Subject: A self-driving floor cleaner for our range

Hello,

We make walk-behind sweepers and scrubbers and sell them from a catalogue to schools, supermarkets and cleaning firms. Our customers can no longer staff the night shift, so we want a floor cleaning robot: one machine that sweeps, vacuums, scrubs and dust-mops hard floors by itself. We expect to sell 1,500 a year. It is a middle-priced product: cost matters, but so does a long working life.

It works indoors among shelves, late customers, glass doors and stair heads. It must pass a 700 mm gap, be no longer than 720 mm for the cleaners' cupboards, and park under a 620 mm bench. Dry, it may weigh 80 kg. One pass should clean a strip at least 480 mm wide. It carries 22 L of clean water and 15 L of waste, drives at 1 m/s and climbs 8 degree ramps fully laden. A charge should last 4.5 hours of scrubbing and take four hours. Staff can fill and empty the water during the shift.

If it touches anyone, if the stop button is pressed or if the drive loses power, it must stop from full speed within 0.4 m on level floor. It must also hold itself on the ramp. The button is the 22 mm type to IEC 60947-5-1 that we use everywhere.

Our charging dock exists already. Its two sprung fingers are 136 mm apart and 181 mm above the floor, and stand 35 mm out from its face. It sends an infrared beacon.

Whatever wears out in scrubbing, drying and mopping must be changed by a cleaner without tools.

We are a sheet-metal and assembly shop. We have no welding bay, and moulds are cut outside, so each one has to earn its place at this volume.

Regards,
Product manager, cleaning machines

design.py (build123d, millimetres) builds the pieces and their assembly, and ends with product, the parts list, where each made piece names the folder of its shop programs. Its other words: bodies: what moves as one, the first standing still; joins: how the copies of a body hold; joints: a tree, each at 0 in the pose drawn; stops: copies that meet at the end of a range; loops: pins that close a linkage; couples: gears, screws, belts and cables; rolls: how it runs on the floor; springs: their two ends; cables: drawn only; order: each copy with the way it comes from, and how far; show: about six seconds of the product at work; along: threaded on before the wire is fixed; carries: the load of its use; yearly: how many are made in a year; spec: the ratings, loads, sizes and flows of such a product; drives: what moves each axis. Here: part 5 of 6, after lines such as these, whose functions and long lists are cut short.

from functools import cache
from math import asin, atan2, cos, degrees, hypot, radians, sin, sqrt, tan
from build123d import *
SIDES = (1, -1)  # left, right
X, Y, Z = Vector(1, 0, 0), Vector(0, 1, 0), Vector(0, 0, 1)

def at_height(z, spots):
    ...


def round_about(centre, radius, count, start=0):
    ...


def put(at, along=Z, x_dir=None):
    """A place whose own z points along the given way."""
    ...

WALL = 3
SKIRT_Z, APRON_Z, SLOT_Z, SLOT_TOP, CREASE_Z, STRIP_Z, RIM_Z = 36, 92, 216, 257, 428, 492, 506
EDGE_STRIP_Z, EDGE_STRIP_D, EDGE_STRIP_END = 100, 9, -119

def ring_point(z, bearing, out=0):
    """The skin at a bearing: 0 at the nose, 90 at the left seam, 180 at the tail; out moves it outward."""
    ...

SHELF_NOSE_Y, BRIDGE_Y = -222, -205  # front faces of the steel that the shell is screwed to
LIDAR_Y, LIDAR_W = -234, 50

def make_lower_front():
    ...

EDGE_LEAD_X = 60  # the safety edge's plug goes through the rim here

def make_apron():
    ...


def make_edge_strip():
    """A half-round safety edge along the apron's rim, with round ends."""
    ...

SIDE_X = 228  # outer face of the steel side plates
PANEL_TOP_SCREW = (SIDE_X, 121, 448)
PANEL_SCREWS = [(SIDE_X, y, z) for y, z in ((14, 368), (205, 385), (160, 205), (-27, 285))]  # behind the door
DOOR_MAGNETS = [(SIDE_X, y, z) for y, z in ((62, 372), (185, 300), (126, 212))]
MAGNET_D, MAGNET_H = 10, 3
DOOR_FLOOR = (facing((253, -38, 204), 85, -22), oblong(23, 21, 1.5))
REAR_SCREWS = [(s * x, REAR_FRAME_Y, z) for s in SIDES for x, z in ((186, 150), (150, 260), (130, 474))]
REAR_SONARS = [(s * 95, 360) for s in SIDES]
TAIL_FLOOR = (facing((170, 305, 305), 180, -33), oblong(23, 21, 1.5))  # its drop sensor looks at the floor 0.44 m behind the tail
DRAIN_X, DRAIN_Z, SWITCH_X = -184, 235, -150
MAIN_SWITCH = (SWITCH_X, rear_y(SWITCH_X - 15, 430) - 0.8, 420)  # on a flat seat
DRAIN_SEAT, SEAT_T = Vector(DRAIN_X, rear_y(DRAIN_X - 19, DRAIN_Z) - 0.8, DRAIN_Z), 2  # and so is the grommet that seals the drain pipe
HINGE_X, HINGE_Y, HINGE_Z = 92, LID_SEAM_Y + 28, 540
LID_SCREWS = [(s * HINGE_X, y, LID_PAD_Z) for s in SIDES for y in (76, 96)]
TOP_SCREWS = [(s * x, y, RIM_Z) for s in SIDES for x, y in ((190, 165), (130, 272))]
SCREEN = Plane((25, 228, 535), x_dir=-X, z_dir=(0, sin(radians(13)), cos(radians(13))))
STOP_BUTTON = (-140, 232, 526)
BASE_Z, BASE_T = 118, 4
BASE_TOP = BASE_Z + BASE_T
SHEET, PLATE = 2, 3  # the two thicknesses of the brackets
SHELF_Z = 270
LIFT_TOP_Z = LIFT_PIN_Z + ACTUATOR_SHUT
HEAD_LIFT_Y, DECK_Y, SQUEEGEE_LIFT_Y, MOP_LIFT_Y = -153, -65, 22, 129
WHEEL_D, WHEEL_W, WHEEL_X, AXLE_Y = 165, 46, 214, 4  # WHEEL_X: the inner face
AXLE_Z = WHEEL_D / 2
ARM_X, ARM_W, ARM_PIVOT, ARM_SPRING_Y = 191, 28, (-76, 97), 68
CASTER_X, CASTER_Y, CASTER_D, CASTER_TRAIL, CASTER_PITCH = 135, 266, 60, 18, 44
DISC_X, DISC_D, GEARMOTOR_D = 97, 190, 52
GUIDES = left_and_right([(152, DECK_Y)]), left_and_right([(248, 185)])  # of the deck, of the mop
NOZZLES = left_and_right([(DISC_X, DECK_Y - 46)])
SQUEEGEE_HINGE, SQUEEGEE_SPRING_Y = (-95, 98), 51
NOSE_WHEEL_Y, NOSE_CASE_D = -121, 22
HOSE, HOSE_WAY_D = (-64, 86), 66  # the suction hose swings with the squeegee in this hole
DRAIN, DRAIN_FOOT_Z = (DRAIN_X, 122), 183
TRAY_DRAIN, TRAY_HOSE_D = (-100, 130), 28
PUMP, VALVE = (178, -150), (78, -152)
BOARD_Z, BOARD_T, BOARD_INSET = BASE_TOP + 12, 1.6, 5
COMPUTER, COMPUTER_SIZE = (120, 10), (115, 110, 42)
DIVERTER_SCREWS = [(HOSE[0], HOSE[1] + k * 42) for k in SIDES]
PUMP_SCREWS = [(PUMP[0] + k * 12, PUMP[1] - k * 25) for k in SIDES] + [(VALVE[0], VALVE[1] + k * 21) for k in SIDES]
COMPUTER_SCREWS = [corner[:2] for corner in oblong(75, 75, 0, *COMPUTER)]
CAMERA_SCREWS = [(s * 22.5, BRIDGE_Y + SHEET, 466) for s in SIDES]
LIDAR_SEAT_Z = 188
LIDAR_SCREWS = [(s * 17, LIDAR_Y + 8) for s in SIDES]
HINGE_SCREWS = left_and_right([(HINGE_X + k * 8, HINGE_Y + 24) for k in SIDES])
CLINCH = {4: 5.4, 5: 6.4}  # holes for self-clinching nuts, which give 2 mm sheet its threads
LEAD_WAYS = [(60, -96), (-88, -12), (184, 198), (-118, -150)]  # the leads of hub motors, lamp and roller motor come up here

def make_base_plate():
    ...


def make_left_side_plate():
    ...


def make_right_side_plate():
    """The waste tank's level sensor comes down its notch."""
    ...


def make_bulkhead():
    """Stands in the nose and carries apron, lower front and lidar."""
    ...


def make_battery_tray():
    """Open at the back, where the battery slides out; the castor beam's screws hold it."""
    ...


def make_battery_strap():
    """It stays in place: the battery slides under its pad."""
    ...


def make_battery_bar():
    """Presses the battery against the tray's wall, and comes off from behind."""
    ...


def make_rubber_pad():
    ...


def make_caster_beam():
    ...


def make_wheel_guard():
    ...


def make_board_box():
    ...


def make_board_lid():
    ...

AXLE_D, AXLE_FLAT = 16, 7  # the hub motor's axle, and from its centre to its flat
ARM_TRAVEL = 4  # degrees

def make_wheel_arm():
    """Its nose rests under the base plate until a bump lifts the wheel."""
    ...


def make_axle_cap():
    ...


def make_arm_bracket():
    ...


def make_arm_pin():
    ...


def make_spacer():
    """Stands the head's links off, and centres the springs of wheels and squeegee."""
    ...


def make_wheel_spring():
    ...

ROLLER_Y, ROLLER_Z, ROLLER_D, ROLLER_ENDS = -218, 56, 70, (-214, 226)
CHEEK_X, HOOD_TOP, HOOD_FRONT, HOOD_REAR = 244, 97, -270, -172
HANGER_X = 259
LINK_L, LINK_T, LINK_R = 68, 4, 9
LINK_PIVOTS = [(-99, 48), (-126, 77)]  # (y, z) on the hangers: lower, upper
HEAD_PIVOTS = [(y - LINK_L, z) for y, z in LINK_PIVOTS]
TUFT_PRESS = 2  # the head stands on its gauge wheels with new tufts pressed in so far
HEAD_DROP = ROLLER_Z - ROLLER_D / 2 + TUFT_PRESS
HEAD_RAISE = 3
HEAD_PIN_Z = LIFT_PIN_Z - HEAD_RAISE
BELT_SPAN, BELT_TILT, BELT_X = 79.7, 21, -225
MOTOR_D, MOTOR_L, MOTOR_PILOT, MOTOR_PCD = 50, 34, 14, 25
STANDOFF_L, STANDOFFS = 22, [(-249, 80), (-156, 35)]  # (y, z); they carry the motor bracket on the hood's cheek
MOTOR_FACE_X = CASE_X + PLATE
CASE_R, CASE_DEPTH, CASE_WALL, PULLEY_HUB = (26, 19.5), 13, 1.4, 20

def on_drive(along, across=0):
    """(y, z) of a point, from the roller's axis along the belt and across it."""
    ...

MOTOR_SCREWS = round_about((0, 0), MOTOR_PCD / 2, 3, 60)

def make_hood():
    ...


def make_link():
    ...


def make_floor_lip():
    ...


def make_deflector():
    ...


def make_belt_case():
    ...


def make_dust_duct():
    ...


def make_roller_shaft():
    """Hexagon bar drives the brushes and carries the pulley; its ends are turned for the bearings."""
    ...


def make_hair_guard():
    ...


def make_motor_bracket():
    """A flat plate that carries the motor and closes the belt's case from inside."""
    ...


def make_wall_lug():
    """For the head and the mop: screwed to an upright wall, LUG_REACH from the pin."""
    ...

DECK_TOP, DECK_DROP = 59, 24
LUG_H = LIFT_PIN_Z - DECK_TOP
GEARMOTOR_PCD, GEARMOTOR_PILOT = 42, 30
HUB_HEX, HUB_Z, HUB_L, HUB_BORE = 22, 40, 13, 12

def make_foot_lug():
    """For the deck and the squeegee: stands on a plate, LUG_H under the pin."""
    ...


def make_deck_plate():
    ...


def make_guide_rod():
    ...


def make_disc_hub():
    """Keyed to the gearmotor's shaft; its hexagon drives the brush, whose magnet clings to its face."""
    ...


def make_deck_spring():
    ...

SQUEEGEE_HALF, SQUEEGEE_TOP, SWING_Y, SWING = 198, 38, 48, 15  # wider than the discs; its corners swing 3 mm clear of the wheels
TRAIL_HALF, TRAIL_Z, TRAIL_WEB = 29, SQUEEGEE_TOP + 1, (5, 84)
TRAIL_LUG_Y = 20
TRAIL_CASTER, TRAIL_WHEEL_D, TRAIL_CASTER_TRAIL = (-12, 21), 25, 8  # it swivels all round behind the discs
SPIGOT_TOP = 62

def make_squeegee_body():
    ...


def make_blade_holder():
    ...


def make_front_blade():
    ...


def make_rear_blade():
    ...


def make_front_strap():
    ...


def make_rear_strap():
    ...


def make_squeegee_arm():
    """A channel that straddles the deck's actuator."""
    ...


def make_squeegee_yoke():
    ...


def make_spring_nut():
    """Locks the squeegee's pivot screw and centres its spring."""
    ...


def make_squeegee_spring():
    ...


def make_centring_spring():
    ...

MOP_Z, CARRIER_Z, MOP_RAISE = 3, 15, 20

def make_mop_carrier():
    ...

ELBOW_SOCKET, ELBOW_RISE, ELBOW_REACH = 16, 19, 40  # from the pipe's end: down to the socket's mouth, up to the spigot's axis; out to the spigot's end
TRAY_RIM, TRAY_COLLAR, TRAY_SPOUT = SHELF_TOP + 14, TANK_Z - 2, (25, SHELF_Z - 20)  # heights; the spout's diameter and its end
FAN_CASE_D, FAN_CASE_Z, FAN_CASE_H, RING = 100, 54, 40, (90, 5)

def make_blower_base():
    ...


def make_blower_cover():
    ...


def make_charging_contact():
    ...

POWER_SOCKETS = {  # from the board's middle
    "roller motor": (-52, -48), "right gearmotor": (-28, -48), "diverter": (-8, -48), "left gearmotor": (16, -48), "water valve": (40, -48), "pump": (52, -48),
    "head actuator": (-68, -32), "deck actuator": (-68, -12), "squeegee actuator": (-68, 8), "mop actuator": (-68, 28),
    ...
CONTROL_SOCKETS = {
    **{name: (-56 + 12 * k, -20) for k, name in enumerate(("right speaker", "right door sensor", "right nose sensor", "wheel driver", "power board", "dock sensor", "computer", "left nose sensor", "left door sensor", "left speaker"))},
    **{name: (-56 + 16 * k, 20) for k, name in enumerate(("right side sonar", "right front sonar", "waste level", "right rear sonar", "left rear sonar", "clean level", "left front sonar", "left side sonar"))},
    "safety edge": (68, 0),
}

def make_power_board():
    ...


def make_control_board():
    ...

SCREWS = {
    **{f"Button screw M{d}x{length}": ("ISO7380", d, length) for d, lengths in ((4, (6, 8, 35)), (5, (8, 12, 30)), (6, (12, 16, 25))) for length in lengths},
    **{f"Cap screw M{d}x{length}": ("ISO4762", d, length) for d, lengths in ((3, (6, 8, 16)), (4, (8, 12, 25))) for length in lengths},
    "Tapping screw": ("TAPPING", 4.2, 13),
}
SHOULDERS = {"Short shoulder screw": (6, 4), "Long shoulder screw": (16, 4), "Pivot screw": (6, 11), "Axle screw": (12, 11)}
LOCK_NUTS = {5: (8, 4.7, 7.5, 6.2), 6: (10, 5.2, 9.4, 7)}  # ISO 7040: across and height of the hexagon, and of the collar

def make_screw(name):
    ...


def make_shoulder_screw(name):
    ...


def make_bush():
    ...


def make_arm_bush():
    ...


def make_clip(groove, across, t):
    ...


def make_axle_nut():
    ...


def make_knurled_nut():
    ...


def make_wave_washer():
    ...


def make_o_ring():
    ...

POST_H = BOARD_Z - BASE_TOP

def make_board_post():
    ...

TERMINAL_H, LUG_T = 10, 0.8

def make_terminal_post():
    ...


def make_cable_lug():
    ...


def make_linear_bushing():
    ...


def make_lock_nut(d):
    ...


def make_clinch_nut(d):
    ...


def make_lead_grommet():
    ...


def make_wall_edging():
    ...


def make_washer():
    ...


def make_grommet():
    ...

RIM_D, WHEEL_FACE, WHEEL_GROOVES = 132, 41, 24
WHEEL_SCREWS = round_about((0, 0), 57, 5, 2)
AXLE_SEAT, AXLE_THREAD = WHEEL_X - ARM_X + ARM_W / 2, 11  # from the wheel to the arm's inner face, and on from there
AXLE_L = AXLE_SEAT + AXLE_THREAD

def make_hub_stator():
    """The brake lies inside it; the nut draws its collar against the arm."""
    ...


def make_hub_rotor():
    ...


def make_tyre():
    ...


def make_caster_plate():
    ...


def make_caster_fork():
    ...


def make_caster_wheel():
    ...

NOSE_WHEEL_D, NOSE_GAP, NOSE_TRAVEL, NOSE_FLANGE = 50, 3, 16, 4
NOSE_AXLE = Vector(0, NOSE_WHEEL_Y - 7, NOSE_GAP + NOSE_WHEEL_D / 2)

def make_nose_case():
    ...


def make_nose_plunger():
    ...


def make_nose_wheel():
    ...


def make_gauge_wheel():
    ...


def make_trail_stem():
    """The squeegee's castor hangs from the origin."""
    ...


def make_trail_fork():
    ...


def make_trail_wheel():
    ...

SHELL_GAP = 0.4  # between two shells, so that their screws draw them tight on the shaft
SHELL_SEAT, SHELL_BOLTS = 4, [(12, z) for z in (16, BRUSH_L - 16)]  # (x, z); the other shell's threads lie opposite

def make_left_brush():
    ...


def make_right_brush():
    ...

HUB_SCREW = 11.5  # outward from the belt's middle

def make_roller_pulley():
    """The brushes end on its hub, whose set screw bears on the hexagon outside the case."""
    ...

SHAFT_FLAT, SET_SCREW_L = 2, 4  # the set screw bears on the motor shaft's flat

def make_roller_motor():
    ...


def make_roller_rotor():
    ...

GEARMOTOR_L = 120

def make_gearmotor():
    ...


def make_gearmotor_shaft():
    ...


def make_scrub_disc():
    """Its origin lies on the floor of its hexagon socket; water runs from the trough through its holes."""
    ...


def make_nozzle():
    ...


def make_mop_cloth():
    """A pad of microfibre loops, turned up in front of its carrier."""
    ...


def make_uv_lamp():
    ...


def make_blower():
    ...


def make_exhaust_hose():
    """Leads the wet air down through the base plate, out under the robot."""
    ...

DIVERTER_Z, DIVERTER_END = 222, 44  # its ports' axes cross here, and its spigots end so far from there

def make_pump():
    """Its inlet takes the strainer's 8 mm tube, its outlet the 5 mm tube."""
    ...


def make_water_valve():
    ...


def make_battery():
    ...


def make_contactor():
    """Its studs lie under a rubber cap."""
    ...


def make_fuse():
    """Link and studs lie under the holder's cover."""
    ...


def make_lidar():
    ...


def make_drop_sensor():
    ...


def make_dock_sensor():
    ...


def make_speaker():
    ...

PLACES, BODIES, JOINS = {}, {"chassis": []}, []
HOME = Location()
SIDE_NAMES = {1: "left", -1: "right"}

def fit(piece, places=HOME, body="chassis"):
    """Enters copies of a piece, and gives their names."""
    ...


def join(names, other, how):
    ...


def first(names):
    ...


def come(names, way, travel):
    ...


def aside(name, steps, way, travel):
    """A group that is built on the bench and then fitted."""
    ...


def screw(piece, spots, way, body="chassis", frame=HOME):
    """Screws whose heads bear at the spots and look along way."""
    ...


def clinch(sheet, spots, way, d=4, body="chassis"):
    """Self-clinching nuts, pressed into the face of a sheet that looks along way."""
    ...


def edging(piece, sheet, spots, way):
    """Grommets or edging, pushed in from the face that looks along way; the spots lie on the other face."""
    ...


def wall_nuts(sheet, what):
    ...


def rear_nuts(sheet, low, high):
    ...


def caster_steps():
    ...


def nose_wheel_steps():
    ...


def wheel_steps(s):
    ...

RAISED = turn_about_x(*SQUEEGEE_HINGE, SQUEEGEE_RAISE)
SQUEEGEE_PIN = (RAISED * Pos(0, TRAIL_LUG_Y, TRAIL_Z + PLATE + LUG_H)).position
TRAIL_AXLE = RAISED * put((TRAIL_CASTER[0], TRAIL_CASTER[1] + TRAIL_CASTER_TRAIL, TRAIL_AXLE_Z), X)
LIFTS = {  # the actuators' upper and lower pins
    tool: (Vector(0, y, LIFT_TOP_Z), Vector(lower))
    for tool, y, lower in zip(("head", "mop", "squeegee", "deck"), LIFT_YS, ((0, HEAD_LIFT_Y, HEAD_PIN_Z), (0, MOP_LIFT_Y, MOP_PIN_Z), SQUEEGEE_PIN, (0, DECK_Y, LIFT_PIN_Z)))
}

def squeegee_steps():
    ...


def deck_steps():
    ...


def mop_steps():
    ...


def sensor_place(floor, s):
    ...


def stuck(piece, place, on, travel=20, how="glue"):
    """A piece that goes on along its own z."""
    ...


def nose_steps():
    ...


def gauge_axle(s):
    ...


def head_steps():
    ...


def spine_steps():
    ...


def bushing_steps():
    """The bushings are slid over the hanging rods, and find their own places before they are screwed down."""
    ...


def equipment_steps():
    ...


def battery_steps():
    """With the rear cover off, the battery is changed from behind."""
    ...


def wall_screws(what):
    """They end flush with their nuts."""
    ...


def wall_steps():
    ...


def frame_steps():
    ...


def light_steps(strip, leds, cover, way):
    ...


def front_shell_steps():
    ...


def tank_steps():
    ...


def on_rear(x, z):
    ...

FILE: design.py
def cover_steps():
    rear = [first(name := fit("Rear cover")), *light_steps("Tail strip", "Tail LEDs", name[0], -Y), *(stuck("Sonar", on_rear(*at), name[0], 25, "press") for at in REAR_SONARS), *(stuck("Drop sensor", sensor_place(TAIL_FLOOR, s), name[0]) for s in SIDES)]
    rear.append(come(join(fit("Sheet grommet", put(DRAIN_SEAT - Y * SEAT_T, Y)), name[0], "press"), Y, 15))
    rear += [come(fit("Main switch", put(MAIN_SWITCH, Y)), Y, 35), come(fit("Button nut", put(MAIN_SWITCH, Y) * Pos(0, 0, -WALL - 4)), -Y, 28)]
    bar = [first(name := fit("Cross bar")), *wall_nuts(name, "cross bar"), rear_nuts(name, 400, RIM_Z), clinch(name, at_height(RIM_Z - SHEET, TOP_SCREWS + HINGE_SCREWS), -Z)]
    steps = [*aside("bar", bar, Z, 45), *wall_screws("cross bar"), *battery_steps(), *aside("rear", rear, Y, 260), screw("Button screw M4x8", [Vector(at) + Y * WALL for at in REAR_SCREWS], Y)]
    for s, side in SIDE_NAMES.items():
        seat = lambda at, out=0: (s * (at[0] + out), *at[1:])
        steps += [come(fit(f"{side.title()} side panel"), X * s, 70), screw("Cap screw M4x8", [seat(PANEL_TOP_SCREW, WALL)], X * s), screw("Button screw M4x8", [seat(at, WALL) for at in PANEL_SCREWS], X * s)]
        door = [first(name := fit(f"{side.title()} side door")), stuck("Drop sensor", sensor_place(DOOR_FLOOR, s), name[0])]
        door.append(come(join(join(fit("Magnet", [put(seat(at), X * s) for at in DOOR_MAGNETS]), name[0], "glue"), f"{side.title()} side plate-1", "magnet"), X * -s, 8))
        steps += aside(f"{side} door", door, X * s, 60)
    lid = [first(fit("Lid", HOME, "lid")), *(come(fit("Hinge post", Pos(s * HINGE_X, HINGE_Y, HINGE_Z)) + fit("Hinge neck", Pos(s * HINGE_X, HINGE_Y, HINGE_Z), "lid"), -Z, 30) for s in SIDES), screw("Tapping screw", [Vector(at) - Z * 3 for at in LID_SCREWS], -Z, "lid")]
    top = [first(name := fit("Top cover")), stuck("Screen", SCREEN.location, name[0]), come(fit("Stop button", Pos(*STOP_BUTTON)), Z, 48), come(fit("Button nut", Pos(*STOP_BUTTON) * Pos(0, 0, -WALL - 4)), -Z, 42)]
    return [*steps, *aside("lid unit", lid, Z, 30), screw("Button screw M4x8", at_height(RIM_Z + 3, HINGE_SCREWS), Z), *aside("top", top, Z, 60), screw("Button screw M4x8", at_height(RIM_Z + WALL, TOP_SCREWS), Z)]


ORDER = [
    first(fit("Base plate")), edging("Lead grommet", ["Base plate-1"], at_height(BASE_Z, NOZZLES + LEAD_WAYS), Z), *spine_steps(), *caster_steps(), *wheel_steps(1), *wheel_steps(-1),
    come(fit("Pump", Pos(*PUMP, BASE_TOP)) + fit("Water valve", Pos(*VALVE, BASE_TOP)), Z, 15), screw("Button screw M4x8", at_height(BASE_TOP + 3, PUMP_SCREWS), Z),
    *equipment_steps(), *wall_steps(), *nose_steps(), *head_steps(), *nose_wheel_steps(), *mop_steps(), *squeegee_steps(), *deck_steps(), *bushing_steps(),
    *frame_steps(), *front_shell_steps(), *tank_steps(), *cover_steps(),
]


# ---------------------------------------------------------------- leads and hoses
RED, SHEATH, SIGNAL, TUBE = "#b3261e rubber", "black rubber", "#6f7378 rubber", "#cfe6ee rubber"


def on(copy, x=0, y=0, z=0):
    """A point of a copy, from the piece's own coordinates."""
    piece, k = copy.rsplit("-", 1)
    return (PLACES[piece][int(k) - 1] * Pos(x, y, z)).position


def power(socket, u=0, v=0):
    return on("Power board-1", POWER_SOCKETS[socket][0] + u, POWER_SOCKETS[socket][1] + v, BOARD_T)


def control(socket):
    return on("Control board-1", *CONTROL_SOCKETS[socket], BOARD_T)


def cable(d, finish, *way):
    """Runs from corner to corner with bends of three diameters. The corners after a body's name move with that body."""
    holder, holders, points = "chassis", [], []
    for step in way:
        if isinstance(step, str):
            holder = step
        else:
            holders.append(holder)
            points.append(Vector(step))
    legs = [b - a for a, b in zip(points, points[1:])]
    through = [("chassis", points[0], legs[0])]
    runs = [0, *(3 * d * tan(radians(a.get_angle(b)) / 2) for a, b in zip(legs, legs[1:])), 0]
    shares = [min(1, leg.length / (a + b + 1e-9)) for leg, a, b in zip(legs, runs, runs[1:])]
    for k, corner in enumerate(points[1:-1], 1):
        run = runs[k] * min(shares[k - 1:k + 1])
        through += [(holders[k], corner - legs[k - 1].normalized() * run, legs[k - 1]), (holders[k], corner + legs[k].normalized() * run, legs[k])]
    through.append((holder, points[-1], legs[-1]))
    through = [entry for entry, following in zip(through, through[1:]) if (following[1] - entry[1]).length > 1] + through[-1:]
    return {"d": d, "finish": finish, "through": [[body, [round(v, 1) for v in at], [round(v, 3) for v in along.normalized()]] for body, at, along in through]}


def door_loop(s):
    """Slack behind a side door, so that it can be lifted away and unplugged."""
    return [(s * x, y, z) for x, y, z in ((212, 60, 214), (238, 60, 214), (238, 60, 320), (238, 24, 320), (238, 24, 210), (236, -38, 210))]


# The leads are tied into looms, and to self-adhesive mounts beside each plug and joint; tubes and hose cuffs are pushed over their nipples
# A lead to a tool crosses level when that tool is half way down, so that it has the same length at both ends of the stroke.
# All leads are plugged or bolted at both ends: to the boards before their lid goes on, and to each unit as it is fitted. They leave the board box over its sills, and none crosses the battery's way out.
# Rails, all from the 25.6 V 50 Ah battery:
#   BAT  25.6 V, 60 A fuse, on M5 terminals of 85 A: contactor, main switch (3 A slow fuse), and the charging contacts (15 A, XT60) behind a 20 A fuse and an ideal diode that loses 0.5 W
#   VL   25.6 V, 2.3 A, through the main switch: computer 1.2 A, both step-down converters, drain valve, and the contactor's coil
#   VM   25.6 V, 33 A rated and 55 A peak, on M5 terminals, through the contactor, whose coil current runs through the stop button: all that moves
#        Each branch has a fuse that its plug bears: wheel driver 25 A (XT60, 30 A), blower 15 A (XT30, 15 A), roller motor 5 A and each disc motor 5 A slow (VH, 10 A),
#        the four actuator bridges 3 A slow, and diverter, UV lamp and pump with water valve 1 A each (XH, 3 A)
#        A diode across the contactor leads the wheels' braking current back to BAT when the contactor is open
#   12 V 3 A: lidar, light strip, tail strip.  5 V 3 A: control board, Hall sensors, dock and level sensors
#   3.3 V: each board's controller; a regulator of their own feeds sonars and drop sensors (0.4 A). 5 V signals reach only pins that bear them, or come through a divider
# Drivers and inputs; each cable below names what it reaches:
#   hub motors with Halls and encoders: the dual servo driver on VM (15 A rated and 30 A peak an axis), commanded over CAN; it slows the robot with up to 10 N m a wheel
#   wheel brakes, 0.5 A each: held off by that driver's brake outputs, so their springs close when its enable input or VM falls. With both tanks full (107 kg) 8 degrees ask 12 of their 20 N m;
#        they stop it from 1 m/s in 0.22 m on the level, and in 0.55 m down that slope
#   blower 10 A (11.4 A on a low battery) and roller motor 2.4 A: their built-in drivers on VM, with speed and pulse lines
#   disc motors 3.1 A, 9 A peak: a 35 A low-side switch and a Hall input each
#   four actuators 0.5 A, with end switches inside: a DRV8871 bridge each, limited to 1.5 A
#   diverter, pump, water valve, drain valve, UV lamp, contactor coil and both LED strips: a low-side switch each
#   stop button: its first contact cuts the contactor's coil and the wheel driver's enable input, its second is read by the power board
#   safety edge: an analogue input of the control board reads its end resistor; a touch or a broken lead stops the wheels and drops the contactor
#   sonars, drop, dock and level sensors and speakers: the control board (JST PH and ZH), whose STM32F105 runs USB and CAN at once.  Lidar, camera and screen: the computer
#   plugs that fit each other's sockets have the same pin-out; all others differ in series or in their number of ways
CABLES = [
    cable(38, SHEATH, on("Diverter-1", 0, 0, 15 - DIVERTER_END), "squeegee", on("Squeegee body-1", *HOSE, SPIGOT_TOP - 2)),  # suction hose, which stretches
    cable(38, SHEATH, on("Diverter-1", 0, 12 - DIVERTER_END), (-64, 32, 222), (-48, -66, 186), "head", (-68, -139, 172), on("Pipe elbow-1", ELBOW_REACH - 12, 0, ELBOW_RISE)),  # dust hose, which stretches
    cable(TRAY_HOSE_D, TUBE, (*TRAY_DRAIN, TRAY_SPOUT[1] + 12), (*TRAY_DRAIN, BASE_Z - 14)),  # from the drip tray to the floor
    cable(11, TUBE, on("Strainer-1", 0, 0, -38), (110, -120, 196), (112, -140, 146), on("Pump-1", -28, 9, 24)),  # tank to pump, 8 mm bore
    cable(8, TUBE, on("Pump-1", -28, -9, 24), (135, -159, 146), (116, -152, 146), on("Water valve-1", 23, 0, 24)),  # pump to valve
    cable(8, TUBE, on("Water valve-1", -21, 8, 24), (28, -144, 148), (28, -100, 148), (52, -76, 148), "deck", (97, -111, 161), on("Nozzle-1", 0, 0, 16)),  # water to the left disc
    cable(8, TUBE, on("Water valve-1", -21, -8, 24), (31, -160, 146), (31, -230, 146), (-103, -230, 146), (-103, -160, 148), "deck", (-97, -111, 161), on("Nozzle-2", 0, 0, 16)),  # water to the right disc
    cable(6.5, RED, on("Battery-1", 173, 45, 35), (185, 271, 163), (208, 235, 190), on("Fuse-1", 21, 0, 18)),  # battery to fuse
    cable(6.5, RED, power("battery plus"), (158, 74, 150), (186, 140, 178), (208, 178, 190), on("Fuse-1", -21, 0, 18)),  # fused battery
    cable(6.5, SHEATH, power("battery minus"), (174, 74, 162), (197, 271, 145), on("Battery-1", 173, 45, 17)),  # battery return
    cable(6.5, RED, power("to contactor"), (144, 74, 150), (190, 162, 196), on("Contactor-1", 10, 10, 36)),  # to the contactor
    cable(6.5, RED, power("from contactor"), (130, 74, 151), (171, 148, 180), (170, 155, 197), (159, 142, 229), on("Contactor-1", -10, 0, 42)),  # from the contactor
    cable(8, SHEATH, power("wheel driver"), (94, 74, 151), (-29, 50, 226), (-72, -14, 252), on("Wheel driver-1", 48, -45, 18)),  # wheel driver supply
    cable(3, SHEATH, power("wheel enable"), (114, 66, 165), (41, 71, 188), (-30, 53, 234), (-82, -9, 252), on("Wheel driver-1", 38, -45, 18)),  # wheel driver's enable input
    cable(7, SHEATH, on("Wheel driver-1", 34, -32, 31), (-86, -36, 222), (-18, -111, 197), (30, -110, 188), (60, -92, 112), (70, -45, 95), "left arm", (160, 4, 82), on("Hub stator-1", 0, 0, -AXLE_L)),  # left hub motor: phases, brake, Halls and encoder
    cable(7, SHEATH, on("Wheel driver-1", 20, -38, 31), (-100, -30, 234), (-76, -28, 149), "right arm", (-111, 4, 82), on("Hub stator-2", 0, 0, -AXLE_L)),  # right hub motor
    cable(6, SHEATH, power("blower"), (67, 74, 150), (0, 59, 166), (-107, 22, 144), on("Blower-1", 28, 0, 22)),  # blower
    cable(5, SHEATH, power("left gearmotor"), (138, -22, 150), (33, -14, 184), (52, -62, 198), "deck", (97, -65, 212), on("Gearmotor-1", 0, 0, GEARMOTOR_L)),  # left disc motor and its Hall sensor
    cable(5, SHEATH, power("right gearmotor"), (94, -22, 150), (43, -18, 174), (24, -32, 191), (-26, -43, 202), (-76, -106, 232), (-122, -104, 198), "deck", (-97, -65, 212), on("Gearmotor-2", 0, 0, GEARMOTOR_L)),  # right disc motor
    cable(5, SHEATH, power("roller motor"), (70, -22, 150), (42, -17, 165), (28, -39, 188), (-26, -38, 190), (-45, -70, 148), (-118, -150, 140), (-118, -150, 88), "head", (-166, -149, 100), on("Roller motor-1", 0, -17, -MOTOR_L)),  # roller motor
    cable(3.5, SHEATH, power("head actuator"), (54, -6, 149), (41, -19, 159), (28, -96, 194), "head actuator", (0, -134, 210), on("Actuator case-1", 0, 15, -25)),  # head actuator
    cable(3.5, SHEATH, power("deck actuator"), (54, 14, 149), (28, -26, 194), "deck actuator", (0, -43, 210), on("Actuator case-4", 0, 15, -25)),  # deck actuator
    cable(3.5, SHEATH, power("squeegee actuator"), (54, 34, 149), (14, 53, 196), "squeegee actuator", (0, 44, 210), on("Actuator case-3", 0, 15, -25)),  # squeegee actuator
    cable(3.5, SHEATH, power("mop actuator"), (54, 54, 149), "mop actuator", (0, 108, 210), on("Actuator case-2", 0, -15, -25)),  # mop actuator
    cable(3.5, RED, power("charging contacts", 0, -3.6), (182, 54, 149), (30, -19, 161), (68, -258, 208), on("Cable lug-1", 14, 0, 2.2)),  # charging plus
    cable(3.5, SHEATH, power("charging contacts", 0, 3.6), (182, 62, 149), (38, -10, 154), (26, -169, 177), (-22, -209, 199), (-68, -258, 207), on("Cable lug-2", 14, 0, 2.2)),  # charging minus
    cable(4, SHEATH, power("computer"), (190, 10, 149), (38, -18, 190), (38, -39, 204), (164, -59, 252), on("Computer-1", 44, -55, -18)),  # computer supply
    cable(3, SIGNAL, power("blower signals"), (79, 74, 149), (29, 65, 176), (-106, 22, 153), on("Blower-1", 28, 0, 31)),  # blower's speed and pulse lines
    cable(3, SHEATH, power("diverter"), (114, -22, 149), (-15, 87, 203), (-42, 121, 222), on("Diverter-1", 17, 35, 0)),  # diverter
    cable(3, SHEATH, power("contactor coil"), (110, 58, 166), (197, 153, 193), (206, 148, 198), (204, 105, 229), on("Contactor-1", -19, 0, 22)),  # contactor coil
    cable(3, SHEATH, power("pump"), (174, -22, 153), (58, -5, 177), (25, -22, 168), (71, -64, 182), (178, -131, 192), on("Pump-1", 0, 14, 70)),  # pump
    cable(3, SHEATH, power("water valve"), (162, -22, 149), (137, -28, 156), (59, -26, 152), (46, -14, 152), (38, -22, 152), (35, -35, 150), (78, -152, 195), on("Water valve-1", 0, 0, 60)),  # water valve
    cable(3, SHEATH, power("UV lamp"), (190, 46, 149), (191, 155, 160), (185, 203, 114), (56, 241, 76), on("UV lamp-1", 56, -14, -7)),  # UV lamp
    cable(4, SHEATH, power("stop button"), (94, 58, 161), (39, 92, 190), (30, 142, 250), (-9, 293, 267), (-128, 283, 465), (-140, 246, 490), on("Stop button-1", 0, 10, -36)),  # stop button, both contacts

    cable(4, SHEATH, power("main switch"), (190, 34, 151), (187, 148, 172), (172, 250, 255), (118, 293, 269), (-136, 293, 420), Vector(MAIN_SWITCH) + (10, -20, 0)),  # main switch
    cable(3, SHEATH, power("drain valve"), (78, 58, 149), (-3, 53, 177), (-136, 77, 166), (-184, 93, 196), on("Drain valve-1", 0, -22, 196)),  # drain valve
    cable(3, SHEATH, power("front LEDs"), (190, -14, 149), (148, -8, 170), (38, -10, 192), (33, -21, 206), (177, -146, 268), (147, -208, 500), ring_point(STRIP_Z + 8, 36, -5)),  # light strip
    cable(3, SHEATH, power("tail LEDs"), (190, 22, 164), (180, 154, 166), (217, 245, 270), (220, 260, 500), ring_point(STRIP_Z + 8, 132, -4.6)),  # tail strip
    cable(3, SHEATH, power("lidar"), (190, -2, 150), (28, -14, 168), (26, -165, 184), (8, -205, 200), on("Lidar-1", 8, 25, 200)),  # lidar supply
    cable(4, SIGNAL, power("control board"), (114, 74, 165), (120, 103, 168), (114, 94, 140), control("power board")),  # 5 V and CAN
    cable(3, SIGNAL, control("wheel driver"), (102, 94, 149), (-61, 63, 243), (-92, -6, 252), on("Wheel driver-1", 28, -45, 18)),  # CAN
    cable(4, SIGNAL, control("computer"), (138, 94, 149), (177, 149, 176), (178, 156, 201), (144, 69, 252), on("Computer-1", 24, 55, -18)),  # USB to the controller
    cable(4, SIGNAL, on("Computer-1", -44, -55, -18), (76, -51, 252), (26, -169, 209), (-8, -204, 200), on("Lidar-1", -8, 25, 200)),  # lidar Ethernet
    cable(4, SIGNAL, on("Computer-1", 24, -55, -18), (144, -50, 252), (155, -185, 269), (57, -216, 466), on("Camera-1", 45, BRIDGE_Y - 11, 466)),  # camera USB
    cable(4, SIGNAL, on("Computer-1", -40, 55, -18), (80, 114, 252), (66, 299, 268), (28, 296, 506), (25, 228, 526), on("Screen-1")),  # screen USB
    cable(3, SIGNAL, control("left front sonar"), (162, 134, 155), (200, 170, 169), (222, -88, 269), (171, -173, 348), on("Sonar-1", 0, 0, -20)),  # left front sonar
    cable(3, SIGNAL, control("left side sonar"), (178, 134, 155), (152, 123, 146), (163, 102, 162), (184, 148, 162), (199, 152, 167), (212, 136, 177), (185, -144, 272), (158, -180, 320), on("Sonar-2", 0, 0, -20)),  # left side sonar
    cable(3, SIGNAL, control("right front sonar"), (82, 134, 155), (-4, 79, 169), (-142, -34, 164), (-199, -116, 263), (-171, -172, 348), on("Sonar-3", 0, 0, -20)),  # right front sonar
    cable(3, SIGNAL, control("right side sonar"), (66, 134, 163), (-72, 8, 191), (-111, -113, 234), (-132, -146, 261), (-156, -173, 268), (-164, -180, 320), on("Sonar-4", 0, 0, -20)),  # right side sonar
    cable(3, SIGNAL, control("left rear sonar"), (130, 134, 155), (169, 142, 169), (176, 290, 272), (95, 293, 360), on("Sonar-5", 0, 0, -20)),  # left rear sonar
    cable(3, SIGNAL, control("right rear sonar"), (114, 134, 155), (39, 133, 192), (16, 149, 254), (-55, 293, 266), (-95, 293, 360), on("Sonar-6", 0, 0, -20)),  # right rear sonar
    cable(3, SIGNAL, on("Sonar-5", 0, -5, -20), (95, 293, 365), (170, 293, 345), (170, 293, 313), on("Drop sensor-3", 0, 0, -3)),  # left tail sensor, which shares its sonar's bus
    cable(3, SIGNAL, on("Sonar-6", 0, 5, -20), (-95, 293, 365), (-170, 293, 345), (-170, 293, 313), on("Drop sensor-4", 0, 0, -3)),  # right tail sensor
    cable(3, SIGNAL, control("left nose sensor"), (150, 94, 149), (105, 76, 152), (40, 12, 154), (37, -29, 146), (94, -182, 200), on("Drop sensor-1", 0, 0, -3)),  # left nose sensor
    cable(3, SIGNAL, control("right nose sensor"), (90, 94, 149), (95, 71, 159), (26, -13, 158), (26, -169, 169), (-116, -255, 175), on("Drop sensor-2", 0, 0, -3)),  # right nose sensor
    cable(3, SIGNAL, control("left door sensor"), (162, 94, 150), (159, 94, 159), (173, 73, 184), (189, 148, 186), (196, 161, 194), (214, 145, 205), *door_loop(1), on("Drop sensor-5", 0, 0, -3)),  # left door sensor
    cable(3, SIGNAL, control("right door sensor"), (78, 94, 149), (6, 66, 164), (-169, 63, 158), *door_loop(-1), on("Drop sensor-6", 0, 0, -3)),  # right door sensor
    cable(3, SIGNAL, control("dock sensor"), (126, 94, 152), (31, 1, 196), (40, -241, 195), (0, -268, 160), (0, -280, 148), (0, -281, 117.5), on("Dock sensor-1", 0, 0, -3)),  # dock sensor
    cable(3, SIGNAL, control("safety edge"), (190, 114, 149), (196, 102, 154), (190, 89, 175), (29, -12, 155), (48, -261, 160), (51, -274, 152), (51, -281, 136), (51, -281, 100), (60, -296, 100), (EDGE_LEAD_X, -312.5, EDGE_STRIP_Z)),  # safety edge
    cable(3, SIGNAL, control("clean level"), (146, 134, 155), (178, 147, 168), (167, 215, 256), (61, 307, 271), (20, 303, 305), on("Level sensor-1", 0, 0, 14)),  # clean level
    cable(3, SIGNAL, control("waste level"), (98, 134, 157), (-57, 61, 199), (-146, 81, 222), (-233, 84, 234), (-242, 30, 450), on("Level sensor-2", 0, 0, 14)),  # waste level
    cable(4, SIGNAL, control("left speaker"), (174, 94, 149), (167, 77, 153), (26, -2, 190), (29, -41, 208), (86, -143, 237), on("Speaker-1", 0, 0, 16)),  # left speaker
    cable(4, SIGNAL, control("right speaker"), (66, 94, 153), (-25, 51, 193), (-38, -1, 223), (-77, -122, 237), on("Speaker-2", 0, 0, 16)),  # right speaker
]

# ---------------------------------------------------------------- the list of pieces
BLACK, WHITE_ABS, DARK_STEEL, DARK = "#1b1c1e plastic", "#f1f1f1 plastic", "#232427 paint", "#161618 plastic"
MADE = {  # material and finish: pieces
    ("ABS", BLACK): ["Front shell", "Rear cover", "Left end block", "Right end block", "Belt case", "Dust duct"],
    ("ABS V0", BLACK): ["Lower front", "Board box", "Board lid"],  # they carry the charging contacts, or close round the boards
    ("ABS", "#2b2c2e plastic"): ["Litter box", "Tank cover"],
    ("ABS", WHITE_ABS): ["Lid", "Top cover", "Left side panel", "Right side panel", "Left side door", "Right side door"],
    ("PC-ABS", WHITE_ABS): ["Apron"],
    ("PC", "#45f5f5 plastic"): ["Light strip"],
    ("PC", "#dcdcdc plastic"): ["Tail strip"],
    ("mild steel S235", DARK_STEEL): ["Base plate", "Left side plate", "Right side plate", "Spine", "Shelf", "Cross bar", "Bridge", "Bulkhead", "Battery tray", "Battery strap", "Battery bar", "Caster beam", "Arm bracket", "Hood", "Left hanger", "Right hanger", "Link", "Motor bracket", "Squeegee arm", "Squeegee yoke"],
    ("stainless steel 304", "stainless steel"): ["Deck plate", "Mop carrier", "Pivot flag", "Centring spring", "Deck spring", "Squeegee spring", "Front strap", "Rear strap"],
    ("mild steel S235", "zinc steel"): ["Wall lug", "Foot lug", "Axle cap"],
    ("stainless steel 303", "stainless steel"): ["Arm pin", "Long pin", "Short pin", "Pivot stud", "Roller shaft", "Spring nut"],
    ("stainless steel 420", "stainless steel"): ["Disc hub"],  # magnetic
    ("hardened shaft steel", "chrome"): ["Guide rod"],
    ("spring steel", "blackened steel"): ["Wheel spring"],
    ("aluminium 6061-T6", "black anodised aluminium"): ["Wheel arm", "Bearing housing", "Spacer"],
    ("brass C360", "nickel"): ["Charging contact"],
    ("acetal (POM)", "#9a9a9a plastic"): ["Hair guard"],
    ("PA6-GF30", DARK): ["Squeegee body", "Blade holder"],
    ("PP", "#3a3c40 plastic"): ["Blower base", "Blower cover", "Drip tray", "Debris basket"],
    ("PP", BLACK): ["Wheel guard", "Floor lip"],
    ("HDPE", "#cfe0ea plastic"): ["Clean tank"],
    ("HDPE", "#6c7075 plastic"): ["Waste tank"],
    ("PVC", "#8a8d90 plastic"): ["Inlet pipe", "Vacuum pipe", "Drain pipe"],
    ("PVC", BLACK): ["Deflector"],
    ("TPE", "#2a6fc9 plastic"): ["Filler cap"],
    ("rubber EPDM", "black rubber"): ["Block cap", "Rubber pad", "Litter lip", "Floor flap"],
    ("foam", "black rubber"): ["Cover gasket", "Tank pad"],
    ("rubber NR", "black rubber"): ["Front blade", "Rear blade"],
    ("FR4", "green"): ["Power board", "Control board"],
}


def tapped(d, spots, way, depth, male=False, pitch=None):
    pitch = pitch or {3: 0.5, 4: 0.7, 5: 0.8, 6: 1}[d]
    return [{"male": male, "d": d, "pitch": pitch, "from": list(Vector(at)), "to": list(Vector(at) + way * depth)} for at in spots]


def bought(name, material, finish, grams, threads=()):
    return {"bought": name, "material": material, "finish": finish, "grams": grams, **({"threads": threads} if threads else {})}


HUB_MOTOR = "6.5 inch brushless hub servo motor 24 V 150 W, 5.5 N m rated and 8 N m for 2 minutes, with 1024-line encoder, spring-applied 10 N m brake 24 V 12 W, sealed bearings and tyre"
CASTER = "swivel castor 60 mm, PU wheel, 60 kg"
NOSE_WHEEL = "stainless sprung support wheel 50 mm on a keyed plunger, 150 to 245 N over 16 mm"
TRAIL_CASTER_NAME = "stainless swivel castor 25 mm with M6 stem, PU wheel"
ACTUATOR = "linear actuator 24 V 12 W, self-locking lead screw, pull-only spline, 200 N, 35 mm stroke, with end switches"
ROLLER_MOTOR = "flat brushless motor 50 x 34 24 V 60 W 3000 rpm with built-in driver and Hall sensors"
GEARMOTOR = "geared DC motor 52 mm 24 V 80 W, 20:1, with Hall encoder and lip seal"
HINGE = "concealed gooseneck torque hinge 2.5 N m with a stop at 90 degrees"
FLOAT = "float shut-off with cage and 15 g ball, push-fit socket for 32 mm pipe"
BOUGHT = {
    **{name: {"bought": f"TAPPING {d}x{length}" if kind == "TAPPING" else f"{kind} M{d}x{length}", "finish": "stainless steel"} for name, (kind, d, length) in SCREWS.items()},  # metric ones are ordered with a locking patch, but not the blade cassette's M4x35, whose nuts are turned by hand
    **{name: bought(f"shoulder screw 8 x {length}, M6 x {thread}, with locking patch", "stainless steel 304", "stainless steel", 6 + 0.4 * length, tapped(6, [(0, 0, -length)], -Z, thread, True)) for name, (length, thread) in SHOULDERS.items()},
    **{f"Lock nut M{d}": {"bought": f"ISO7040 M{d}", "finish": "stainless steel"} for d in LOCK_NUTS},
    "Clip 4": {"bought": "DIN6799 4"}, "Clip 8": {"bought": "DIN6799 8"}, "Bearing inner": {"bought": "BEARING 608"}, "Bearing outer": {"bought": "BEARING 608"},
    "Magnet": {"bought": f"MAGNET {MAGNET_D}x{MAGNET_H}"}, "O-ring": {"bought": f"ORING {RING[0]}x{RING[1]}"},
    "Bush": bought("flanged polymer bush 8 x 10 x 5", "acetal (POM)", "#55585c plastic", 0.4),
    "Arm bush": bought("steel-backed PTFE flanged bush 10 x 12 x 12", "steel DC01", "steel", 4),
    "Axle nut": {"bought": f"ISO4035 M{AXLE_D}x1.5"}, "Knurled nut": {"bought": "DIN466 M4", "finish": "stainless steel"}, "Wave washer": {"bought": "DIN137 M4"},
    **{name: bought(f"hexagon spacer M4 x {length}, male-female", material, finish, 0.35 * length, tapped(4, [(0, 0, length)], -Z, 6.5) + tapped(4, [(0, 0, 0)], -Z, 6, True))
       for name, length, material, finish in (("Terminal post", TERMINAL_H, "brass C360", "nickel"), ("Standoff", STANDOFF_L, "stainless steel 303", "stainless steel"))},
    "Cable lug": bought("crimp ring terminal M4 for 2.5 mm2, 25 A", "copper", "nickel", 1),
    "Board post": bought("hexagon spacer M3 x 12, male-female", "brass C360", "nickel", 2, tapped(3, [(0, 0, POST_H)], -Z, 7) + tapped(3, [(0, 0, 0)], -Z, BASE_T, True)),
    "Linear bushing": bought("linear ball bushing LMH12LUU, sealed, oval flange", "stainless steel 420", "steel", 105),
    "Set screw": {"bought": f"ISO4026 M3x{SET_SCREW_L}"}, **{f"Clinch nut M{d}": {"bought": f"CLINCH M{d}"} for d in CLINCH},
    "Washer": bought("large washer 5.3 x 15, DIN 9021", "stainless steel 304", "stainless steel", 1.5), "Tank stop": bought("rubber buffer 20 x 40 with M5 x 8 stud", "rubber NR", "black rubber", 20, tapped(5, [(0, 0, 0)], -Z, 8, True)),
    "Sheet grommet": bought("cable grommet 25 x 30 for 2 mm sheet", "rubber EPDM", "black rubber", 2),
    "Spine edging": bought("edge guard profile for 2 mm sheet, 280 mm", "rubber EPDM", "black rubber", 6), "Wall edging": bought("edge guard profile for 2 mm sheet, 410 mm", "rubber EPDM", "black rubber", 9),
    "Lead grommet": bought("cable grommet 20 x 25 for 4 mm plate", "rubber EPDM", "black rubber", 2),
    "Grommet": bought("tank grommet 32 x 44", "rubber EPDM", "black rubber", 12),
    "Edge strip": bought("self-adhesive pressure-sensitive safety edge, half-round 9 mm, 8k2 end resistor, 5 V", "rubber EPDM", "black rubber", 30),
    "Hub stator": bought(HUB_MOTOR, "steel C45", "steel", 2000, tapped(AXLE_D, [(0, 0, -AXLE_L)], Z, AXLE_THREAD + 2, True, 1.5)), "Hub rotor": bought(HUB_MOTOR, "aluminium A380", "#141415 paint", 1000, tapped(4, at_height(WHEEL_FACE, WHEEL_SCREWS), -Z, 10)), "Tyre": bought(HUB_MOTOR, "rubber NR", "black rubber", 420),
    "Caster plate": bought(CASTER, "steel DC01", "zinc steel", 90), "Caster fork": bought(CASTER, "steel DC01", "zinc steel", 90), "Caster wheel": bought(CASTER, "TPU", "#3a3a3c plastic", 60),
    "Nose case": bought(NOSE_WHEEL, "stainless steel 304", "stainless steel", 190), "Nose plunger": bought(NOSE_WHEEL, "stainless steel 304", "stainless steel", 100), "Nose wheel": bought(NOSE_WHEEL, "TPU", "#3a3a3c plastic", 30),
    "Trail stem": bought(TRAIL_CASTER_NAME, "stainless steel 304", "stainless steel", 9, tapped(6, [(0, 0, 0)], Z, 11, True)), "Trail fork": bought(TRAIL_CASTER_NAME, "stainless steel 304", "stainless steel", 18), "Trail wheel": bought(TRAIL_CASTER_NAME, "TPU", "#3a3a3c plastic", 6),
    "Gauge wheel": bought("roller 30 x 11.4, 8 mm plain bore", "acetal (POM)", "#b8babc plastic", 10),
    "Actuator case": bought(ACTUATOR, "aluminium 6063-T6", "aluminium", 330), "Actuator rod": bought(ACTUATOR, "stainless steel 304", "stainless steel", 90),
    **{f"{hand.title()} brush": bought(f"half shell of a spiral roller brush 70 x 220, {hand} hand, 12 mm hexagon bore, with M4 inserts", "PP", DARK, 85, tapped(4, [(-x, SHELL_GAP / 2, z) for x, z in SHELL_BOLTS], Y, 9 - SHELL_GAP / 2)) for hand in SIDE_NAMES.values()},
    "Roller pulley": bought("timing pulley HTD 3M 45 teeth, 12 mm hexagon bore, hub tapped M3", "aluminium 6061-T6", "black anodised aluminium", 42, tapped(3, [(0, PULLEY_HUB / 2, HUB_SCREW)], -Y, 4)),
    "Motor pulley": bought("timing pulley HTD 3M 15 teeth, 5 mm bore, tapped M3", "aluminium 6061-T6", "aluminium", 5, tapped(3, [(7, 0, 0)], -X, 5)),
    "Belt": bought("timing belt HTD 252-3M-6", "rubber CR", "black rubber", 4),
    "Roller motor": bought(ROLLER_MOTOR, "aluminium A380", "#202022 paint", 170, tapped(3, MOTOR_SCREWS, -Z, 6)), "Roller rotor": bought(ROLLER_MOTOR, "steel C45", "steel", 110),
    "Diverter": bought("motorised three-way diverter valve DN32, 24 V 5 W, spring return, push-fit socket with lip seal", "PVC", "#50545a plastic", 320, tapped(4, [(0, y - HOSE[1], SHELF_Z - DIVERTER_Z) for _, y in DIVERTER_SCREWS], -Z, 8)),
    "Pipe elbow": bought("solvent elbow 90 degrees for 32 mm pipe, socket and spigot", "PVC", "#8a8d90 plastic", 25), "Air filter": bought("washable foam filter sleeve 58 x 42 x 68", "foam", "#2f3f55 plastic", 4),
    "Gearmotor": bought(GEARMOTOR, "steel C45", "#2c2d30 paint", 1150, tapped(5, round_about((0, 0), GEARMOTOR_PCD / 2, 4, 45), Z, 9)), "Gearmotor shaft": bought(GEARMOTOR, "steel C45", "steel", 130, tapped(5, [(0, 0, HUB_Z + 0.5 - DECK_TOP)], Z, 12)),
    "Scrub disc": bought("disc brush 190 mm, nylon tufts, 22 mm hexagon socket with a 25 N ring magnet", "PP", DARK, 300),
    "Nozzle": bought("hose nipple M6 for 5 mm bore", "brass C360", "nickel", 5, tapped(6, [(0, 0, 0)], -Z, 4, True)),
    "Mop cloth": bought("microfibre loop mop 550 mm with self-adhesive hook tape", "fabric", "#a9abad fabric", 160),
    "UV lamp": bought("UV-C LED bar 24 V 16 W behind quartz, sealed", "aluminium 6063-T6", "aluminium", 130),
    "Blower": bought("brushless bypass suction blower 24 V 250 W 12 kPa 28 L/s with driver and 32 mm outlet", "aluminium A380", "aluminium", 950),
    "Exhaust hose": bought("hose elbow 90 degrees, 30 mm bore, legs 35 and 90", "rubber EPDM", "black rubber", 65),
    "Float cage": bought(FLOAT, "PVC", "#d8d8d0 plastic", 55), "Float ball": {**bought(FLOAT, "PP", "#e8862a plastic", 15), "rattles": True},  # it lies in its cage until the water lifts it
    "Strainer": bought("tank outlet with mesh strainer, 8 mm nipple", "PP", "#d8d8d0 plastic", 25),
    "Drain valve": bought("motorised angle ball valve DN20, 24 V 5 W, spring return", "PVC", "#50545a plastic", 380, tapped(4, [(SHEET - SIDE_X - DRAIN_X, k * 24, DRAIN_FOOT_Z) for k in SIDES], X, 8)),
    "Pump": bought("diaphragm pump 24 V 8 W 0.5 L/min, 8 mm inlet and 5 mm outlet", "PP", "#303236 plastic", 210), "Water valve": bought("solenoid valve 24 V 4 W with two outlets", "PA6-GF30", "#d8d8d0 plastic", 110),
    "Battery": bought("LiFePO4 battery 25.6 V 50 Ah with BMS protection, thermistor and a 120 A plug", "ABS V0", "#2a4f8a plastic", 11000),
    "Computer": bought("fanless navigation computer 24 V 25 W with radio and inertial unit", "aluminium 6063-T6", "black anodised aluminium", 750, tapped(4, [(x - COMPUTER[0], y - COMPUTER[1]) for x, y in COMPUTER_SCREWS], -Z, 8)),
    "Wheel driver": bought("dual hub servo driver 24 V, 15 A rated and 30 A peak an axis, two brake outputs, isolated 24 V enable input that cuts bridges and brake outputs, CAN", "aluminium 6063-T6", "black anodised aluminium", 420),
    "Contactor": bought("sealed DC contactor 100 A with terminal cap, coil 24 V 4 W", "PA6-GF30 V0", DARK, 190, tapped(4, [(k * 24, 0) for k in SIDES], Z, 8)), "Fuse": bought("MIDI fuse 60 A 58 V in a splash-proof holder with cover", "PA6-GF30 V0", "#b02a22 plastic", 50, tapped(4, [(k * 24, 0) for k in SIDES], Z, 8)),
    "Lidar": bought("2D time-of-flight lidar 12 V 3 W, Ethernet", "PC", DARK, 160, tapped(3, [(x, y - LIDAR_Y, LIDAR_SEAT_Z) for x, y in LIDAR_SCREWS], Z, 6)),
    "Camera": bought("depth camera USB 5 V 3 W", "aluminium A380", "#101012 plastic", 75, tapped(3, [(x, BRIDGE_Y, z) for x, _, z in CAMERA_SCREWS], -Y, 6)),
    "Sonar": bought("twin-horn I2C ultrasonic sensor 3.3 V 0.1 W with a second socket, in a 16 mm rubber sleeve", "TPE", "#2a2b2e plastic", 10),
    "Drop sensor": bought("time-of-flight I2C drop sensor 3.3 V 0.1 W with dark window", "PC", "#0c0c0e plastic", 3), "Dock sensor": bought("infrared dock receiver and low obstacle sensor 5 V 0.5 W", "PC", "#0c0c0e plastic", 10),
    "Speaker": bought("loudspeaker 62 x 34, 8 ohm 2 W", "ABS", DARK, 25), "Level sensor": bought("optical level sensor 5 V 0.1 W in a 16 mm rubber sleeve", "TPE", "#303236 plastic", 10),
    "Front LEDs": bought("self-adhesive LED strip 12 V 4 W, cyan", "silicone", "#c8ffff plastic", 12), "Tail LEDs": bought("self-adhesive LED strip 12 V 4 W, white", "silicone", "#eeeeee plastic", 12),
    "Screen": bought("touch screen 6.5 inch, USB 5 V 3 W", "glass", "#0b0d12 plastic", 140),
    "Stop button": bought("emergency stop button 22 mm, latching, two NC contacts 24 V 3 A", "PA6", "#d01818 plastic", 45, tapped(22, [(0, 0, 0)], -Z, 14, True, 1)), "Button nut": bought("panel nut M22 x 1", "brass C360", "nickel", 7, tapped(22, [(0, 0, 0)], Z, 4, pitch=1)),
    "Main switch": bought("latching power switch 22 mm, 24 V 5 A, sealed", "PA6", DARK, 25, tapped(22, [(0, 0, 0)], -Z, 14, True, 1)),
    "Hinge post": bought(HINGE, "zinc", "blackened steel", 45), "Hinge neck": bought(HINGE, "zinc", "blackened steel", 45),
}
PIECES = {**{name: {"folder": name.lower().replace(" ", "_"), "material": material, "finish": finish} for (material, finish), names in MADE.items() for name in names}, **BOUGHT}


# ---------------------------------------------------------------- axes
def hinge(name, on, moves, at, axis=X, **more):
    return {"name": name, "type": "hinge", "on": on, "moves": moves, "at": list(Vector(at)), "axis": list(axis), **more}


def slide(name, on, moves, at, axis, travel, **more):
    return {"name": name, "type": "slide", "on": on, "moves": moves, "at": list(Vector(at)), "axis": list(axis), "range": [round(v, 2) for v in travel], **more}


def head_stroke(drop):
    """How far the actuator runs out as the head swings down on its links."""
    return hypot(LIFT_TOP_Z - HEAD_PIN_Z + drop, LINK_L * (1 - cos(asin(drop / LINK_L)))) - (LIFT_TOP_Z - HEAD_PIN_Z)


FOLLOW = 4  # each lift goes this far past a level floor, for hollows and wear
SQUEEGEE_TOP_PIN = Vector(0, SQUEEGEE_LIFT_Y, LIFT_TOP_Z)
SQUEEGEE_STROKE = (SQUEEGEE_TOP_PIN - Vector(0, TRAIL_LUG_Y, TRAIL_Z + PLATE + LUG_H)).length - (SQUEEGEE_TOP_PIN - SQUEEGEE_PIN).length
STROKES = {"head": (-HEAD_RAISE, head_stroke(HEAD_DROP)), "deck": (0, DECK_DROP), "squeegee": (0, SQUEEGEE_STROKE), "mop": (-MOP_RAISE, MOP_Z)}  # raised, on the floor
TOUCHING = {tool: down for tool, (_, down) in STROKES.items()} | {"head": head_stroke(HEAD_DROP - TUFT_PRESS)}
TRAVELS = {tool: (up, down + FOLLOW) for tool, (up, down) in STROKES.items()}
JOINTS, LOOPS = [], []
for s_, side_ in SIDE_NAMES.items():
    JOINTS += [
        hinge(f"{side_} suspension", "chassis", f"{side_} arm", (s_ * ARM_X, *ARM_PIVOT), range=[0, ARM_TRAVEL]),
        hinge(f"{side_} wheel", f"{side_} arm", f"{side_} wheel", (s_ * (WHEEL_X + WHEEL_W / 2), AXLE_Y, AXLE_Z)),
        hinge(f"{side_} caster swivel", "chassis", f"{side_} caster", (s_ * CASTER_X, CASTER_Y, 74), Z),
        hinge(f"{side_} caster wheel", f"{side_} caster", f"{side_} caster wheel", (s_ * CASTER_X, CASTER_Y + CASTER_TRAIL, CASTER_D / 2)),
    ]
    for name_, x_, pivot_, end_ in zip(("lower", "upper"), (HANGER_X - 3, CHEEK_X + 3), LINK_PIVOTS, HEAD_PIVOTS):
        link_ = f"{side_} {name_} link"
        JOINTS.append(hinge(link_, "chassis", link_, (s_ * x_, *pivot_)))
        if link_ == "left lower link":
            JOINTS.append(hinge("head pivot", link_, "head", (x_, *end_)))
        else:
            LOOPS.append({"between": [link_, "head"], "at": [s_ * x_, *end_], "axis": list(X)})
JOINTS += [
    hinge("roller", "head", "roller", (0, ROLLER_Y, ROLLER_Z)),
    *(hinge(f"{side} gauge wheel", "head", f"{side} gauge wheel", gauge_axle(s)) for s, side in SIDE_NAMES.items()),
    slide("nose plunger", "chassis", "nose plunger", (0, NOSE_WHEEL_Y, 92), Z, (0, NOSE_TRAVEL)),
    hinge("nose wheel", "nose plunger", "nose wheel", NOSE_AXLE),
    hinge("roller rotor", "head", "roller rotor", (MOTOR_FACE_X + 10, *on_drive(BELT_SPAN))),
    slide("deck guide", "chassis", "deck", (*GUIDES[0][0], BASE_TOP + 28), -Z, TRAVELS["deck"]),
    *(hinge(f"{side} disc", "deck", f"{side} disc", (s * DISC_X, DECK_Y, DECK_TOP + 5), Z) for s, side in SIDE_NAMES.items()),
    hinge("squeegee arm", "chassis", "squeegee arm", (0, *SQUEEGEE_HINGE)),
    hinge("squeegee swing", "squeegee arm", "squeegee", (RAISED * Pos(0, SWING_Y, SQUEEGEE_TOP - 1)).position, Plane(RAISED).z_dir, range=[-SWING, SWING]),
    hinge("trail caster", "squeegee arm", "trail caster", (RAISED * Pos(*TRAIL_CASTER, TRAIL_Z - 6)).position, Plane(RAISED).z_dir),
    hinge("trail wheel", "trail caster", "trail wheel", TRAIL_AXLE.position),
    slide("mop guide", "chassis", "mop", (*GUIDES[1][0], BASE_TOP + 28), -Z, TRAVELS["mop"]),
    hinge("lid", "chassis", "lid", (0, HINGE_Y, HINGE_Z), -X, range=[0, 90], holds_by=["Hinge post-1", "Hinge neck-1"]),
]
for k_, (tool_, (upper_, lower_)) in enumerate(LIFTS.items(), 1):
    JOINTS += [hinge(f"{tool_} actuator", "chassis", f"{tool_} actuator", upper_), slide(f"{tool_} lift", f"{tool_} actuator", f"{tool_} rod", (upper_ + lower_) / 2, (lower_ - upper_).normalized(), TRAVELS[tool_], holds_by=[f"Actuator case-{k_}", f"Actuator rod-{k_}"])]
    LOOPS.append({"between": [f"{tool_} rod", "squeegee arm" if tool_ == "squeegee" else tool_], "at": list(lower_), "axis": list(X)})


def copies(name, piece):
    return [place * piece for place in PLACES[name]]


if __name__ == "__main__":
    assembly = Compound(children=[
        *copies("Base plate", make_base_plate()),  # Base plate
        *copies("Lead grommet", make_lead_grommet()),  # Lead grommet
        *copies("Caster beam", make_caster_beam()),  # Caster beam
        *copies("Caster plate", make_caster_plate()),  # Caster plate
        *copies("Caster fork", make_caster_fork()),  # Caster fork
        *copies("Caster wheel", make_caster_wheel()),  # Caster wheel
        *copies("Button screw M5x8", make_screw("Button screw M5x8")),  # Button screw M5x8
        *copies("UV lamp", make_uv_lamp()),  # UV lamp
        *copies("Button screw M4x8", make_screw("Button screw M4x8")),  # Button screw M4x8
        *copies("Wheel arm", make_wheel_arm()),  # Wheel arm
        *copies("Bush", make_bush()),  # Bush
        *copies("Arm bush", make_arm_bush()),  # Arm bush
        *copies("Arm bracket", make_arm_bracket()),  # Arm bracket
        *copies("Arm pin", make_arm_pin()),  # Arm pin
        *copies("Clip 8", make_clip(8, 16, 1)),  # Clip 8
        *copies("Hub stator", make_hub_stator()),  # Hub stator
        *copies("Hub rotor", make_hub_rotor()),  # Hub rotor
        *copies("Tyre", make_tyre()),  # Tyre
        *copies("Axle cap", make_axle_cap()),  # Axle cap
        *copies("Button screw M6x25", make_screw("Button screw M6x25")),  # Button screw M6x25
        *copies("Axle nut", make_axle_nut()),  # Axle nut
        *copies("Button screw M6x16", make_screw("Button screw M6x16")),  # Button screw M6x16
        *copies("Spacer", make_spacer()),  # Spacer
        *copies("Wheel spring", make_wheel_spring()),  # Wheel spring
        *copies("Nose case", make_nose_case()),  # Nose case
        *copies("Nose plunger", make_nose_plunger()),  # Nose plunger
        *copies("Nose wheel", make_nose_wheel()),  # Nose wheel
        *copies("Squeegee body", make_squeegee_body()),  # Squeegee body
        *copies("Blade holder", make_blade_holder()),  # Blade holder
        *copies("Front blade", make_front_blade()),  # Front blade
        *copies("Rear blade", make_rear_blade()),  # Rear blade
        *copies("Front strap", make_front_strap()),  # Front strap
        *copies("Rear strap", make_rear_strap()),  # Rear strap
        *copies("Button screw M4x35", make_screw("Button screw M4x35")),  # Button screw M4x35
        *copies("Knurled nut", make_knurled_nut()),  # Knurled nut
        *copies("Trail stem", make_trail_stem()),  # Trail stem
        *copies("Trail fork", make_trail_fork()),  # Trail fork
        *copies("Trail wheel", make_trail_wheel()),  # Trail wheel
        *copies("Spring nut", make_spring_nut()),  # Spring nut
        *copies("Squeegee spring", make_squeegee_spring()),  # Squeegee spring
        *copies("Squeegee arm", make_squeegee_arm()),  # Squeegee arm
        *copies("Foot lug", make_foot_lug()),  # Foot lug
        *copies("Pivot screw", make_shoulder_screw("Pivot screw")),  # Pivot screw
        *copies("Lock nut M6", make_lock_nut(6)),  # Lock nut M6
        *copies("Centring spring", make_centring_spring()),  # Centring spring
        *copies("Squeegee yoke", make_squeegee_yoke()),  # Squeegee yoke
        *copies("Linear bushing", make_linear_bushing()),  # Linear bushing
        *copies("Cap screw M4x12", make_screw("Cap screw M4x12")),  # Cap screw M4x12
        *copies("Pump", make_pump()),  # Pump
        *copies("Water valve", make_water_valve()),  # Water valve
        *copies("Deck plate", make_deck_plate()),  # Deck plate
        *copies("Guide rod", make_guide_rod()),  # Guide rod
        *copies("Button screw M6x12", make_screw("Button screw M6x12")),  # Button screw M6x12
        *copies("Nozzle", make_nozzle()),  # Nozzle
        *copies("Deck spring", make_deck_spring()),  # Deck spring
        *copies("Gearmotor", make_gearmotor()),  # Gearmotor
        *copies("Gearmotor shaft", make_gearmotor_shaft()),  # Gearmotor shaft
        *copies("Disc hub", make_disc_hub()),  # Disc hub
        *copies("Washer", make_washer()),  # Washer
        *copies("Button screw M5x12", make_screw("Button screw M5x12")),  # Button screw M5x12
        *copies("Scrub disc", make_scrub_disc()),  # Scrub disc
        *copies("Mop carrier", make_mop_carrier()),  # Mop carrier
        *copies("Clinch nut M4", make_clinch_nut(4)),  # Clinch nut M4
        *copies("Wall lug", make_wall_lug()),  # Wall lug
        *copies("Mop cloth", make_mop_cloth()),  # Mop cloth
        *copies("Board post", make_board_post()),  # Board post
        *copies("Power board", make_power_board()),  # Power board
        *copies("Control board", make_control_board()),  # Control board
        *copies("Board box", make_board_box()),  # Board box
        *copies("Board lid", make_board_lid()),  # Board lid
        *copies("Wheel guard", make_wheel_guard()),  # Wheel guard
        *copies("Cap screw M3x6", make_screw("Cap screw M3x6")),  # Cap screw M3x6
        *copies("Blower base", make_blower_base()),  # Blower base
        *copies("O-ring", make_o_ring()),  # O-ring
        *copies("Blower", make_blower()),  # Blower
        *copies("Exhaust hose", make_exhaust_hose()),  # Exhaust hose
        *copies("Blower cover", make_blower_cover()),  # Blower cover
        *copies("Grommet", make_grommet()),  # Grommet
        *copies("Tapping screw", make_screw("Tapping screw")),  # Tapping screw
        *copies("Rubber pad", make_rubber_pad()),  # Rubber pad
        *copies("Battery tray", make_battery_tray()),  # Battery tray
        *copies("Battery", make_battery()),  # Battery
        *copies("Battery strap", make_battery_strap()),  # Battery strap
        *copies("Battery bar", make_battery_bar()),  # Battery bar
        *copies("Left side plate", make_left_side_plate()),  # Left side plate
        *copies("Wall edging", make_wall_edging()),  # Wall edging
        *copies("Right side plate", make_right_side_plate()),  # Right side plate
        *copies("Contactor", make_contactor()),  # Contactor
        *copies("Fuse", make_fuse()),  # Fuse
        *copies("Lower front", make_lower_front()),  # Lower front
        *copies("Charging contact", make_charging_contact()),  # Charging contact
        *copies("Terminal post", make_terminal_post()),  # Terminal post
        *copies("Cable lug", make_cable_lug()),  # Cable lug
        *copies("Wave washer", make_wave_washer()),  # Wave washer
        *copies("Button screw M4x6", make_screw("Button screw M4x6")),  # Button screw M4x6
        *copies("Cap screw M3x8", make_screw("Cap screw M3x8")),  # Cap screw M3x8
        *copies("Speaker", make_speaker()),  # Speaker
        *copies("Apron", make_apron()),  # Apron
        *copies("Edge strip", make_edge_strip()),  # Edge strip
        *copies("Dock sensor", make_dock_sensor()),  # Dock sensor
        *copies("Drop sensor", make_drop_sensor()),  # Drop sensor
        *copies("Bulkhead", make_bulkhead()),  # Bulkhead
        *copies("Lidar", make_lidar()),  # Lidar
        *copies("Roller shaft", make_roller_shaft()),  # Roller shaft
        *copies("Roller pulley", make_roller_pulley()),  # Roller pulley
        *copies("Left brush", make_left_brush()),  # Left brush
        *copies("Hair guard", make_hair_guard()),  # Hair guard
        *copies("Right brush", make_right_brush()),  # Right brush
        *copies("Hood", make_hood()),  # Hood
        *copies("Gauge wheel", make_gauge_wheel()),  # Gauge wheel
        *copies("Axle screw", make_shoulder_screw("Axle screw")),  # Axle screw

        *copies("Floor lip", make_floor_lip()),  # Floor lip
        *copies("Deflector", make_deflector()),  # Deflector
        *copies("Belt case", make_belt_case()),  # Belt case
        *copies("Cap screw M3x16", make_screw("Cap screw M3x16")),  # Cap screw M3x16
        *copies("Dust duct", make_dust_duct()),  # Dust duct
        *copies("Link", make_link()),  # Link
        *copies("Motor bracket", make_motor_bracket()),  # Motor bracket
        *copies("Roller motor", make_roller_motor()),  # Roller motor
        *copies("Roller rotor", make_roller_rotor()),  # Roller rotor
